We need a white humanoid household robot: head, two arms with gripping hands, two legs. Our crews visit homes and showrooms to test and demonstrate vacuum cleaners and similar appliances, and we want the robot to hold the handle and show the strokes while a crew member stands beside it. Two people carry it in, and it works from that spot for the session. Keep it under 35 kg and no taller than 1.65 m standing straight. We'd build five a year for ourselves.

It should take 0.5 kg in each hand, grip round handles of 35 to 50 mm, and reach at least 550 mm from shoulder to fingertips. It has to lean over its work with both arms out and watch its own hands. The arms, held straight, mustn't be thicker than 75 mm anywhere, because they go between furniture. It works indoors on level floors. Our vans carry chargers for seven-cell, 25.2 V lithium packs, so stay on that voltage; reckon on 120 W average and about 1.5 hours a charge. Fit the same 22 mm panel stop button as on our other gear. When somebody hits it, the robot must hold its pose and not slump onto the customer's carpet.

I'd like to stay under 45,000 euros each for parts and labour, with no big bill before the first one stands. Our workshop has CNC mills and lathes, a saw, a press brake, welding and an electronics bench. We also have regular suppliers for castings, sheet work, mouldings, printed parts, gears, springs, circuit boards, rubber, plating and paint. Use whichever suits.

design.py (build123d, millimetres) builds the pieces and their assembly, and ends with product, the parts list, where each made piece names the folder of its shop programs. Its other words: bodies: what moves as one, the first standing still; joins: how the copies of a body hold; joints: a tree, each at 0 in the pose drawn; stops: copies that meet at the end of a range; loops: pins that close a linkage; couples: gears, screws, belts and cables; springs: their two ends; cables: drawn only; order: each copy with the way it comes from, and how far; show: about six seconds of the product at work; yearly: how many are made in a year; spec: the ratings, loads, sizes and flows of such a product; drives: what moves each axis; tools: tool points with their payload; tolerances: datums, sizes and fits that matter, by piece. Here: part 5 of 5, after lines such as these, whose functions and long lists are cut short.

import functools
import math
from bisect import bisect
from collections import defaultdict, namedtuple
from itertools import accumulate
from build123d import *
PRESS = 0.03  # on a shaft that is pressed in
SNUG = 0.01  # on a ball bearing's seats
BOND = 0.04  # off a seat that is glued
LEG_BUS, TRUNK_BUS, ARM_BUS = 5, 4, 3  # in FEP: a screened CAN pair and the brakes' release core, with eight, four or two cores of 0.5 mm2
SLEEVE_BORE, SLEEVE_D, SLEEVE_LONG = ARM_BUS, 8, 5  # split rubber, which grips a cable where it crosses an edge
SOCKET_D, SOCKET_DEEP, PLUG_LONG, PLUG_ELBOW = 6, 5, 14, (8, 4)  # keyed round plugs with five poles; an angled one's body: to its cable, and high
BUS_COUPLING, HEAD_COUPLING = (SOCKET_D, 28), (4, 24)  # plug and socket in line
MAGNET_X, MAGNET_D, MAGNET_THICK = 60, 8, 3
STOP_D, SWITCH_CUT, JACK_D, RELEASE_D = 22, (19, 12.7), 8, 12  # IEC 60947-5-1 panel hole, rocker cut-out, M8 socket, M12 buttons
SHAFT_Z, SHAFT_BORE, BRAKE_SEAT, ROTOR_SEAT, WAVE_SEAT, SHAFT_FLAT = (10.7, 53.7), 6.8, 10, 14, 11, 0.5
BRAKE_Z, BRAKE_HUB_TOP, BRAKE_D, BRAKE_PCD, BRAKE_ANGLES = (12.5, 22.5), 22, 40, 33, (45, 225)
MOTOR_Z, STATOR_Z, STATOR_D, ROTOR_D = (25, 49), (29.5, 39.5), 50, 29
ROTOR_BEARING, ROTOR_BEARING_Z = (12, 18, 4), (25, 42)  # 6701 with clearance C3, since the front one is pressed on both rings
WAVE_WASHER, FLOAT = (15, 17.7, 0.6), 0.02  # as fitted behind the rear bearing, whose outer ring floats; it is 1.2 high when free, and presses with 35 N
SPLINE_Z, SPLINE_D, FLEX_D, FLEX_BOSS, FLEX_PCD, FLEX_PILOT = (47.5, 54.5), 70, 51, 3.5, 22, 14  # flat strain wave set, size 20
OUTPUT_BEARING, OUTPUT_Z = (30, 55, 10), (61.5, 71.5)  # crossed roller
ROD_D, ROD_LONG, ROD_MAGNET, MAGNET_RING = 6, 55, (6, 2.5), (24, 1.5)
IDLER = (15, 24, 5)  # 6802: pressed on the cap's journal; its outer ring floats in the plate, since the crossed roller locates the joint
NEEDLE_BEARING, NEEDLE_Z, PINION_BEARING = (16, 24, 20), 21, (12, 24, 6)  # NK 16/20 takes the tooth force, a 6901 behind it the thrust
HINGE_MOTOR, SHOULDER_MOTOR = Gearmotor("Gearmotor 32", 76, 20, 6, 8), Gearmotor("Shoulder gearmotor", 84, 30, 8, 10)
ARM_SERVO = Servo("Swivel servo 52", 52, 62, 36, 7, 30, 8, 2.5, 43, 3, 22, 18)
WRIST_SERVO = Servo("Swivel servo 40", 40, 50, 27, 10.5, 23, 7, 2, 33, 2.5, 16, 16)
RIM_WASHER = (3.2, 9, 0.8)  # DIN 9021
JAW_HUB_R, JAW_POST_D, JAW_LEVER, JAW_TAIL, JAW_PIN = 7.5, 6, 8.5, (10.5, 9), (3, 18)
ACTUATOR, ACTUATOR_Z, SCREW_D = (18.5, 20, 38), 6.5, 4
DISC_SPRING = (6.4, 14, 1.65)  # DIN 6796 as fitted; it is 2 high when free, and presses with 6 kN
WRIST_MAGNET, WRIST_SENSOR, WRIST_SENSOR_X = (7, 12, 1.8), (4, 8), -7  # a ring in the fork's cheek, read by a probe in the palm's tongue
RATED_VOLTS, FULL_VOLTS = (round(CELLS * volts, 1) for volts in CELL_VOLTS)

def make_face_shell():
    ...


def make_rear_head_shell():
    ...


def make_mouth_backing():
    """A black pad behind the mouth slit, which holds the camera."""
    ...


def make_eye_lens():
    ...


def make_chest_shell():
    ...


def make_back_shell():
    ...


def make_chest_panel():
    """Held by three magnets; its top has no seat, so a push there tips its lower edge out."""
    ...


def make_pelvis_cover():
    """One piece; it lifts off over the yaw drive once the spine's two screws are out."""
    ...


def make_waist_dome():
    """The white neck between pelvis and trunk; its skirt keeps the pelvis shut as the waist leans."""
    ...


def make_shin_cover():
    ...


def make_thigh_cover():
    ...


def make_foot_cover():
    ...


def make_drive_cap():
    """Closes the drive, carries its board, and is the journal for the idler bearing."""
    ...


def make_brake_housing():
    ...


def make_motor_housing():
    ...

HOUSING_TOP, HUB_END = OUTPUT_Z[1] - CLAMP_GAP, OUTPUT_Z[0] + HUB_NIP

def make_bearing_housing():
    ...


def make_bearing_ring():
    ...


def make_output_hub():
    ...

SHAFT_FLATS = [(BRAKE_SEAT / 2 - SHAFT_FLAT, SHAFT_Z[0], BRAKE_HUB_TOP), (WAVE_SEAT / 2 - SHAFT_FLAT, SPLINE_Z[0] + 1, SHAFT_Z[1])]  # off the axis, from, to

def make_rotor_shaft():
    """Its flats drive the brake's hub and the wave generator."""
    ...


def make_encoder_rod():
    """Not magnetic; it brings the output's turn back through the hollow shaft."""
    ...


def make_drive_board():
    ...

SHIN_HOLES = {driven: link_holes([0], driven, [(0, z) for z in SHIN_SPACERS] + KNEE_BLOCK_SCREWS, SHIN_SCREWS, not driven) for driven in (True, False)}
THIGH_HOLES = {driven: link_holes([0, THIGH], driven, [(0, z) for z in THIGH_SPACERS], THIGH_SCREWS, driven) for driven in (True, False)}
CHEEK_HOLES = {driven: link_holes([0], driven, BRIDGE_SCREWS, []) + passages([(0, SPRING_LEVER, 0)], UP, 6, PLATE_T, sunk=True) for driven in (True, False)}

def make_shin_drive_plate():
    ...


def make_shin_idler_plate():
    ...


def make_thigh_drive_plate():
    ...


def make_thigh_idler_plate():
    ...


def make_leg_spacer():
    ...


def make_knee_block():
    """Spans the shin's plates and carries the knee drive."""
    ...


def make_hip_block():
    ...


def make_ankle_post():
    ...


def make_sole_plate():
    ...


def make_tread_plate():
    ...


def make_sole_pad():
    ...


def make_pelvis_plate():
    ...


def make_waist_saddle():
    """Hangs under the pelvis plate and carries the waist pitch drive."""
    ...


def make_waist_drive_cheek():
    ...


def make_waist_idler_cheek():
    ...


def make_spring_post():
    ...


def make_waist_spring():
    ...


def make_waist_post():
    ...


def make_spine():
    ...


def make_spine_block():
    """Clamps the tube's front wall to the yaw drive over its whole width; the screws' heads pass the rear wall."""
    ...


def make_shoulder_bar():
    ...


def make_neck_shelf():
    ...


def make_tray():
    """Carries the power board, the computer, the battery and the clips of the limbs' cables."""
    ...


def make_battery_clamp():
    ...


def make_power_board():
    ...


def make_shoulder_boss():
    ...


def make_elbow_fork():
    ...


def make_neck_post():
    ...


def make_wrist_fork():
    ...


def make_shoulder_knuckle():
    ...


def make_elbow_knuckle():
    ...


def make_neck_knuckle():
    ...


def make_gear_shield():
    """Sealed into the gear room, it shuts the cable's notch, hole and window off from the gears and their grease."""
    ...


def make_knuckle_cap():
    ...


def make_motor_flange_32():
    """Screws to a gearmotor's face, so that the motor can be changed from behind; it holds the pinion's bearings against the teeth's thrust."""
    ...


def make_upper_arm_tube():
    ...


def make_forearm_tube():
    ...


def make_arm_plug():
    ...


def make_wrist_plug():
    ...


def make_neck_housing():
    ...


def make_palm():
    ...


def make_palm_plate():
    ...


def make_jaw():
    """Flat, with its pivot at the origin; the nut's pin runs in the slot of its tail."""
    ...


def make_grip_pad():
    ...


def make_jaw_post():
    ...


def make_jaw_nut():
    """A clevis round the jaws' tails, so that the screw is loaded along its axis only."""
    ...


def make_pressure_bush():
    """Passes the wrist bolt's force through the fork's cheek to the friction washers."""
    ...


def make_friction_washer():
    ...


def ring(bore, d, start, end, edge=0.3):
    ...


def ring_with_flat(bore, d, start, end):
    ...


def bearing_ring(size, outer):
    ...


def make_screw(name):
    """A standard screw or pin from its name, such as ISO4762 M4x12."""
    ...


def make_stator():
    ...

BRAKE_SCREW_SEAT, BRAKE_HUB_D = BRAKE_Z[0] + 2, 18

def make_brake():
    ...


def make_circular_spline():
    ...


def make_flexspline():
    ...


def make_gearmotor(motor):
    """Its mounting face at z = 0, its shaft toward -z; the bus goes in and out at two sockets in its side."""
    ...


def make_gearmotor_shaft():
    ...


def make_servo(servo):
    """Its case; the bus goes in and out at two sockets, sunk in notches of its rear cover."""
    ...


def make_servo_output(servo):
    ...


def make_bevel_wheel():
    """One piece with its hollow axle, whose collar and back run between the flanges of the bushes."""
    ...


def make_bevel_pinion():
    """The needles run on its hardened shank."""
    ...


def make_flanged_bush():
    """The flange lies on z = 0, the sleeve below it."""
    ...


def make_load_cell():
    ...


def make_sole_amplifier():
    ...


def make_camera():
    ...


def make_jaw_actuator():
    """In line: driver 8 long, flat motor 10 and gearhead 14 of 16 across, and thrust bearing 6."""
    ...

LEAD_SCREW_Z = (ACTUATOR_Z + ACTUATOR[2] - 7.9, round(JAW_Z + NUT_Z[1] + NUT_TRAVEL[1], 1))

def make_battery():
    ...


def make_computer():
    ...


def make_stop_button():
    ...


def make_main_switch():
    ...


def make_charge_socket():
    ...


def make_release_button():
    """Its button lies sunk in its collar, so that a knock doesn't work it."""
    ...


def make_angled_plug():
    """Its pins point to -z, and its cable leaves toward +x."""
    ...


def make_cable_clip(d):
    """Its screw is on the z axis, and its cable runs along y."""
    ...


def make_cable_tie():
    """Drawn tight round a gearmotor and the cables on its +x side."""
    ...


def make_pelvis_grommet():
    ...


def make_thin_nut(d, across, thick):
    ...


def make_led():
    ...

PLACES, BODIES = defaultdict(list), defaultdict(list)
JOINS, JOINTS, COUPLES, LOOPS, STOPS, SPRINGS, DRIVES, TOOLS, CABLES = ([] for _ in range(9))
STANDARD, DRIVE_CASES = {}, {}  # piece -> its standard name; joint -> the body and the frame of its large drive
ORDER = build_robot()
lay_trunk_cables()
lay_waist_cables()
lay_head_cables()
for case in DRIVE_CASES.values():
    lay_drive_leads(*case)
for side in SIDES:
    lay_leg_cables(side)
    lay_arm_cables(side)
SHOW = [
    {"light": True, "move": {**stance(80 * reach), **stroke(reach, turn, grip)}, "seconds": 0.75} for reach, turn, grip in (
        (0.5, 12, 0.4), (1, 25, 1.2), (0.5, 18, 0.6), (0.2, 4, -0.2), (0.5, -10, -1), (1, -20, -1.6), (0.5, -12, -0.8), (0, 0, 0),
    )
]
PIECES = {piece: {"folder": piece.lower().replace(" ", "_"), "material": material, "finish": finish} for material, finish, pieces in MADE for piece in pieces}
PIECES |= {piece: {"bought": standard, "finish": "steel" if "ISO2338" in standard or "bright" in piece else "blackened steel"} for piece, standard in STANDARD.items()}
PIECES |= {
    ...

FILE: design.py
    "Panel magnet": {"bought": "MAGNET 8x3"}, "Insert": {"bought": "INSERT M4x6"},
    "Main switch": {"bought": "SWITCH rocker"}, "Charge socket": {"bought": "JACK 5.5x2.1"}, "Eye LED": {"bought": "LED 5", "finish": "red plastic"},
}


def copies(piece, solid):
    return [place * solid for place in PLACES[piece]]


def standard(piece):
    return copies(piece, make_screw(STANDARD[piece]))


if __name__ == "__main__":
    assembly = Compound(children=[
        *copies("Drive cap", make_drive_cap()),  # Drive cap
        *copies("Brake housing", make_brake_housing()),  # Brake housing
        *copies("Bearing housing", make_bearing_housing()),  # Bearing housing
        *copies("Bearing ring", make_bearing_ring()),  # Bearing ring
        *copies("Ankle post", make_ankle_post()),  # Ankle post
        *copies("Knee block", make_knee_block()),  # Knee block
        *copies("Hip block", make_hip_block()),  # Hip block
        *copies("Leg spacer", make_leg_spacer()),  # Leg spacer
        *copies("Sole plate", make_sole_plate()),  # Sole plate
        *copies("Tread plate", make_tread_plate()),  # Tread plate
        *copies("Shin drive plate", make_shin_drive_plate()),  # Shin drive plate
        *copies("Shin idler plate", make_shin_idler_plate()),  # Shin idler plate
        *copies("Thigh drive plate", make_thigh_drive_plate()),  # Thigh drive plate
        *copies("Thigh idler plate", make_thigh_idler_plate()),  # Thigh idler plate
        *copies("Pelvis plate", make_pelvis_plate()),  # Pelvis plate
        *copies("Waist saddle", make_waist_saddle()),  # Waist saddle
        *copies("Waist drive cheek", make_waist_drive_cheek()),  # Waist drive cheek
        *copies("Waist idler cheek", make_waist_idler_cheek()),  # Waist idler cheek
        *copies("Waist post", make_waist_post()),  # Waist post
        *copies("Spine", make_spine()),  # Spine
        *copies("Shoulder bar", make_shoulder_bar()),  # Shoulder bar
        *copies("Neck shelf", make_neck_shelf()),  # Neck shelf
        *copies("Battery clamp", make_battery_clamp()),  # Battery clamp
        *copies("Neck housing", make_neck_housing()),  # Neck housing
        *copies("Neck post", make_neck_post()),  # Neck post
        *copies("Neck knuckle", make_neck_knuckle()),  # Neck knuckle
        *copies("Shoulder boss", make_shoulder_boss()),  # Shoulder boss
        *copies("Shoulder knuckle", make_shoulder_knuckle()),  # Shoulder knuckle
        *copies("Upper arm tube", make_upper_arm_tube()),  # Upper arm tube
        *copies("Arm plug", make_arm_plug()),  # Arm plug
        *copies("Elbow fork", make_elbow_fork()),  # Elbow fork
        *copies("Elbow knuckle", make_elbow_knuckle()),  # Elbow knuckle
        *copies("Forearm tube", make_forearm_tube()),  # Forearm tube
        *copies("Wrist plug", make_wrist_plug()),  # Wrist plug
        *copies("Wrist fork", make_wrist_fork()),  # Wrist fork
        *copies("Knuckle cap", make_knuckle_cap()),  # Knuckle cap
        *copies("Motor flange 32", make_motor_flange_32()),  # Motor flange 32
        *copies("Spine block", make_spine_block()),  # Spine block
        *copies("Motor housing", make_motor_housing()),  # Motor housing
        *copies("Palm", make_palm()),  # Palm
        *copies("Palm plate", make_palm_plate()),  # Palm plate
        *copies("Jaw", make_jaw()),  # Jaw
        *copies("Output hub", make_output_hub()),  # Output hub
        *copies("Rotor shaft", make_rotor_shaft()),  # Rotor shaft
        *copies("Encoder rod", make_encoder_rod()),  # Encoder rod
        *copies("Spring post", make_spring_post()),  # Spring post
        *copies("Jaw post", make_jaw_post()),  # Jaw post
        *copies("Pressure bush", make_pressure_bush()),  # Pressure bush
        *copies("Waist spring", make_waist_spring()),  # Waist spring
        *copies("Jaw nut", make_jaw_nut()),  # Jaw nut
        *copies("Friction washer", make_friction_washer()),  # Friction washer
        *copies("Sole pad", make_sole_pad()),  # Sole pad
        *copies("Grip pad", make_grip_pad()),  # Grip pad
        *copies("Eye lens", make_eye_lens()),  # Eye lens
        *copies("Face shell", make_face_shell()),  # Face shell
        *copies("Rear head shell", make_rear_head_shell()),  # Rear head shell
        *copies("Chest shell", make_chest_shell()),  # Chest shell
        *copies("Back shell", make_back_shell()),  # Back shell
        *copies("Pelvis cover", make_pelvis_cover()),  # Pelvis cover
        *copies("Waist dome", make_waist_dome()),  # Waist dome
        *copies("Thigh cover", make_thigh_cover()),  # Thigh cover
        *copies("Shin cover", make_shin_cover()),  # Shin cover
        *copies("Foot cover", make_foot_cover()),  # Foot cover
        *copies("Chest panel", make_chest_panel()),  # Chest panel
        *copies("Mouth backing", make_mouth_backing()),  # Mouth backing
        *copies("Tray", make_tray()),  # Tray
        *copies("Gear shield", make_gear_shield()),  # Gear shield
        *copies("Drive board", make_drive_board()),  # Drive board
        *copies("Power board", make_power_board()),  # Power board
        *copies("Stator", make_stator()),  # Stator
        *copies("Rotor", ring(ROTOR_SEAT, ROTOR_D, *STATOR_Z)),  # Rotor
        *copies("Brake", make_brake()),  # Brake
        *copies("Brake hub", ring_with_flat(BRAKE_SEAT, BRAKE_HUB_D, SHAFT_Z[0] + MAGNET_RING[1], BRAKE_HUB_TOP)),  # Brake hub
        *copies("Circular spline", make_circular_spline()),  # Circular spline
        *copies("Flexspline", make_flexspline()),  # Flexspline
        *copies("Wave generator", ring_with_flat(WAVE_SEAT, FLEX_D - 1.8, SPLINE_Z[0] + 1, SHAFT_Z[1])),  # Wave generator
        *copies("Gearmotor 32", make_gearmotor(HINGE_MOTOR)),  # Gearmotor 32
        *copies("Gearmotor 32 shaft", make_gearmotor_shaft()),  # Gearmotor 32 shaft
        *copies("Shoulder gearmotor", make_gearmotor(SHOULDER_MOTOR)),  # Shoulder gearmotor
        *copies("Shoulder gearmotor shaft", make_gearmotor_shaft()),  # Shoulder gearmotor shaft
        *copies("Swivel servo 52", make_servo(ARM_SERVO)),  # Swivel servo 52
        *copies("Swivel servo 52 output", make_servo_output(ARM_SERVO)),  # Swivel servo 52 output
        *copies("Swivel servo 40", make_servo(WRIST_SERVO)),  # Swivel servo 40
        *copies("Swivel servo 40 output", make_servo_output(WRIST_SERVO)),  # Swivel servo 40 output
        *copies("Jaw actuator", make_jaw_actuator()),  # Jaw actuator
        *copies("Lead screw", ring(0, SCREW_D, *LEAD_SCREW_Z)),  # Lead screw
        *copies("Rotor bearing inner ring", bearing_ring(ROTOR_BEARING, outer=False)),  # Rotor bearing inner ring
        *copies("Rotor bearing outer ring", bearing_ring(ROTOR_BEARING, outer=True)),  # Rotor bearing outer ring
        *copies("Output bearing inner ring", bearing_ring(OUTPUT_BEARING, outer=False)),  # Output bearing inner ring
        *copies("Output bearing outer ring", bearing_ring(OUTPUT_BEARING, outer=True)),  # Output bearing outer ring
        *copies("Idler bearing inner ring", bearing_ring(IDLER, outer=False)),  # Idler bearing inner ring
        *copies("Idler bearing outer ring", bearing_ring(IDLER, outer=True)),  # Idler bearing outer ring
        *copies("Pinion bearing inner ring", bearing_ring(PINION_BEARING, outer=False)),  # Pinion bearing inner ring
        *copies("Pinion bearing outer ring", bearing_ring(PINION_BEARING, outer=True)),  # Pinion bearing outer ring

        *copies("Needle bearing", ring(*NEEDLE_BEARING[:2], 0, NEEDLE_BEARING[2])),  # Needle bearing
        *copies("Magnet ring", ring(BRAKE_SEAT + PRESS + BOND, MAGNET_RING[0], SHAFT_Z[0], SHAFT_Z[0] + MAGNET_RING[1], 0)),  # Magnet ring
        *copies("Bevel wheel", make_bevel_wheel()),  # Bevel wheel
        *copies("Bevel pinion", make_bevel_pinion()),  # Bevel pinion
        *copies("Flanged bush", make_flanged_bush()),  # Flanged bush
        *copies("Nut pin", ring(0, JAW_PIN[0], 0, JAW_PIN[1])),  # Nut pin
        *copies("Cable sleeve", ring(SLEEVE_BORE, SLEEVE_D, 0, SLEEVE_LONG)),  # Cable sleeve
        *copies("Pelvis grommet", make_pelvis_grommet()),  # Pelvis grommet
        *copies("Cable clip 3", make_cable_clip(ARM_BUS)),  # Cable clip 3
        *copies("Cable clip 4", make_cable_clip(TRUNK_BUS)),  # Cable clip 4
        *copies("Cable clip 5", make_cable_clip(LEG_BUS)),  # Cable clip 5
        *copies("Cable clip 6", make_cable_clip(SOCKET_D)),  # Cable clip 6
        *copies("Cable tie", make_cable_tie()),  # Cable tie
        *copies("Bus plug", ring(0, SOCKET_D, 0, PLUG_LONG)),  # Bus plug
        *copies("Angled bus plug", make_angled_plug()),  # Angled bus plug
        *copies("Arm coupling", ring(0, BUS_COUPLING[0], 0, BUS_COUPLING[1])),  # Arm coupling
        *copies("Head coupling", ring(0, HEAD_COUPLING[0], 0, HEAD_COUPLING[1])),  # Head coupling
        *copies("Wave washer", ring(*WAVE_WASHER[:2], 0, WAVE_WASHER[2], 0)),  # Wave washer
        *copies("Wrist magnet", ring(*WRIST_MAGNET[:2], 0, WRIST_MAGNET[2], 0.15)),  # Wrist magnet
        *copies("Wrist sensor", ring(0, WRIST_SENSOR[0], 0, WRIST_SENSOR[1])),  # Wrist sensor
        *copies("Release button", make_release_button()),  # Release button
        *copies("Release button nut", make_thin_nut(RELEASE_D, 14, 2)),  # Release button nut
        *copies("Disc spring", ring(DISC_SPRING[0], DISC_SPRING[1], 0, DISC_SPRING[2], 0)),  # Disc spring
        *copies("Rim washer", ring(*RIM_WASHER[:2], 0, RIM_WASHER[2], 0)),  # Rim washer
        *copies("Load cell", make_load_cell()),  # Load cell
        *copies("Sole amplifier", make_sole_amplifier()),  # Sole amplifier
        *copies("Battery", make_battery()),  # Battery
        *copies("Computer", make_computer()),  # Computer
        *copies("Camera", make_camera()),  # Camera
        *copies("Stop button", make_stop_button()),  # Stop button
        *copies("Stop button nut", make_thin_nut(STOP_D, 27, 4)),  # Stop button nut
        *copies("Charge socket nut", make_thin_nut(JACK_D, 11, 2)),  # Charge socket nut
        *copies("Encoder magnet", ring(0, ROD_MAGNET[0], 0, ROD_MAGNET[1], 0.15)),  # Encoder magnet
        *copies("Panel magnet", ring(0, MAGNET_D, 0, MAGNET_THICK, 0.2)),  # Panel magnet
        *copies("Insert", ring(4, 5, -6, 0, 0)),  # Insert
        *copies("Main switch", make_main_switch()),  # Main switch
        *copies("Charge socket", make_charge_socket()),  # Charge socket
        *copies("Eye LED", make_led()),  # Eye LED
        *standard("Button screw M3x6"),  # Button screw M3x6
        *standard("Button screw M3x8"),  # Button screw M3x8
        *standard("Button screw M4x10"),  # Button screw M4x10
        *standard("Button screw M4x8"),  # Button screw M4x8
        *standard("Cap screw M2.5x12"),  # Cap screw M2.5x12
        *standard("Cap screw M2.5x25"),  # Cap screw M2.5x25
        *standard("Cap screw M2.5x8"),  # Cap screw M2.5x8
        *standard("Cap screw M2x6"),  # Cap screw M2x6
        *standard("Cap screw M2x8"),  # Cap screw M2x8
        *standard("Cap screw M3x10"),  # Cap screw M3x10
        *standard("Cap screw M3x12"),  # Cap screw M3x12
        *standard("Cap screw M3x16"),  # Cap screw M3x16
        *standard("Cap screw M4x10"),  # Cap screw M4x10
        *standard("Cap screw M4x12"),  # Cap screw M4x12
        *standard("Cap screw M4x16"),  # Cap screw M4x16
        *standard("Cap screw M4x20"),  # Cap screw M4x20
        *standard("Cap screw M4x70"),  # Cap screw M4x70
        *standard("Cap screw M5x12"),  # Cap screw M5x12
        *standard("Cap screw M6x20"),  # Cap screw M6x20
        *standard("Cap screw M6x25"),  # Cap screw M6x25
        *standard("Cap screw M6x30"),  # Cap screw M6x30
        *standard("Cap screw M6x45"),  # Cap screw M6x45
        *standard("Cap screw M6x55"),  # Cap screw M6x55
        *standard("Cap screw M8x50"),  # Cap screw M8x50
        *standard("Cap screw M8x50 bright"),  # Cap screw M8x50 bright
        *standard("Countersunk screw M2.5x10"),  # Countersunk screw M2.5x10
        *standard("Countersunk screw M3x35"),  # Countersunk screw M3x35
        *standard("Countersunk screw M3x6"),  # Countersunk screw M3x6
        *standard("Countersunk screw M3x8"),  # Countersunk screw M3x8
        *standard("Countersunk screw M4x10"),  # Countersunk screw M4x10
        *standard("Countersunk screw M4x10 bright"),  # Countersunk screw M4x10 bright
        *standard("Countersunk screw M4x14 bright"),  # Countersunk screw M4x14 bright
        *standard("Countersunk screw M5x16"),  # Countersunk screw M5x16
        *standard("Countersunk screw M6x16"),  # Countersunk screw M6x16
        *standard("Dowel 2x8"),  # Dowel 2x8
        *standard("Dowel 3x5"),  # Dowel 3x5
        *standard("Dowel 3x10"),  # Dowel 3x10
        *standard("Dowel 3x20"),  # Dowel 3x20
        *standard("Dowel 5x12"),  # Dowel 5x12
        *standard("Dowel 5x50"),  # Dowel 5x50
        *standard("Tapping screw 2.2x9.5"),  # Tapping screw 2.2x9.5
        *standard("Tapping screw 2.9x13"),  # Tapping screw 2.9x13
        *standard("Tapping screw 2.9x16"),  # Tapping screw 2.9x16
        *standard("Tapping screw 2.9x9.5"),  # Tapping screw 2.9x9.5
    ])

# Held closer than usual: the seats that keep brake hub and wave generator in place by their press fit, and the length of the hub's bearing seat
TOLERANCES = {
    "Rotor shaft": {"features": [
        {"at": [0, (d + PRESS) / 2, (start + end) / 2], "size": "js6"} for d, (_, start, end) in zip((BRAKE_SEAT, WAVE_SEAT), SHAFT_FLATS)
    ]},
    "Output hub": {
        "datums": [[OUTPUT_BEARING[0] / 2 + 1, 0, OUTPUT_Z[1]], [(OUTPUT_BEARING[0] + SNUG) / 2, 0, sum(OUTPUT_Z) / 2]],
        "features": [{"at": [-FLEX_PCD / 2, 0, HUB_END], "place": 0.02}],
    },
}

product = {
    "name": "White household humanoid",
    "yearly": 5,
    "pieces": PIECES,
    "tolerances": TOLERANCES,
    "bodies": dict(BODIES),
    "joins": JOINS,
    "joints": JOINTS,
    "stops": STOPS,
    "loops": LOOPS,
    "couples": COUPLES,
    "springs": SPRINGS,
    "drives": DRIVES,
    "tools": TOOLS,
    # Drive rail: 25.2 V (21 to 29.4) from the battery through 6 mm2 leads, a 40 A fuse and two 70 A relays in series to six fused plugs. At 21 V a large
    # drive takes 4.3 A at its rated load and 7.1 A at its peak, losses and brake included. By limb, rated / peak A, fuse, plug, cable:
    #   each leg 12.9 / 21.3, 20 A, XT60 (30 A), 2 mm2 a pole (25 A);      waist 8.6 / 14.2, 15 A, XT30 (15 A), 1 mm2 (15 A);
    #   each arm 9.4 / 13.9, 10 A, XT30, 1 mm2 to the shoulder's drive, then 0.5 mm2 (10 A) for 5.1 / 6.8;      neck 2.5 / 3.4, 4 A, XT30, 0.5 mm2.
    # The drives report their currents; the controller holds the sum to 39 A, and a peak to 2 s.
    # Control rail: 5 V 2 A from the power board's converter, behind the main switch, for computer, camera and eyes.
    # Stop: main switch and stop button break both relays' coils and the precharge, and the button's second contact the second coil's return: twenty brakes
    # fall in, and the jaws' screws lock themselves. A start pulse then charges the rail through 10 ohms; the computer closes the relays only if the rail
    # has risen and the link between them is dead, which it isn't if either has welded.
    # Release rail: 2.6 A from ahead of the main fuse or from the charger, only while the stop button is down. Each of two buttons, while held, feeds the
    # brakes of the upper body or of the legs through the bus's release core; the motors stay dead.
    # Each plug feeds one chain of bus cables (25.2 V, 0 V, CAN high and low, release) from drive to drive. A large drive's board (sockets of 26 A) feeds
    # its stator (8 A peak, two contacts of 6.5 A a phase) and brake (0.16 A), and reads the rotor's magnet ring and the output's magnet. Gearmotors, swivel
    # servos and jaw actuators have their drivers, brakes and encoders inside; each jaw actuator also reads its wrist's sensor. An amplifier at the end of
    # each leg's chain reads its four load cells. The camera has its USB cable to the computer, and the eyes theirs to the power board.
    "cables": CABLES,
    "order": ORDER,
    "show": SHOW,
    "spec": {"grams": 27000, "volts": RATED_VOLTS, "watts": 120, "run_hours": 1.5},
}
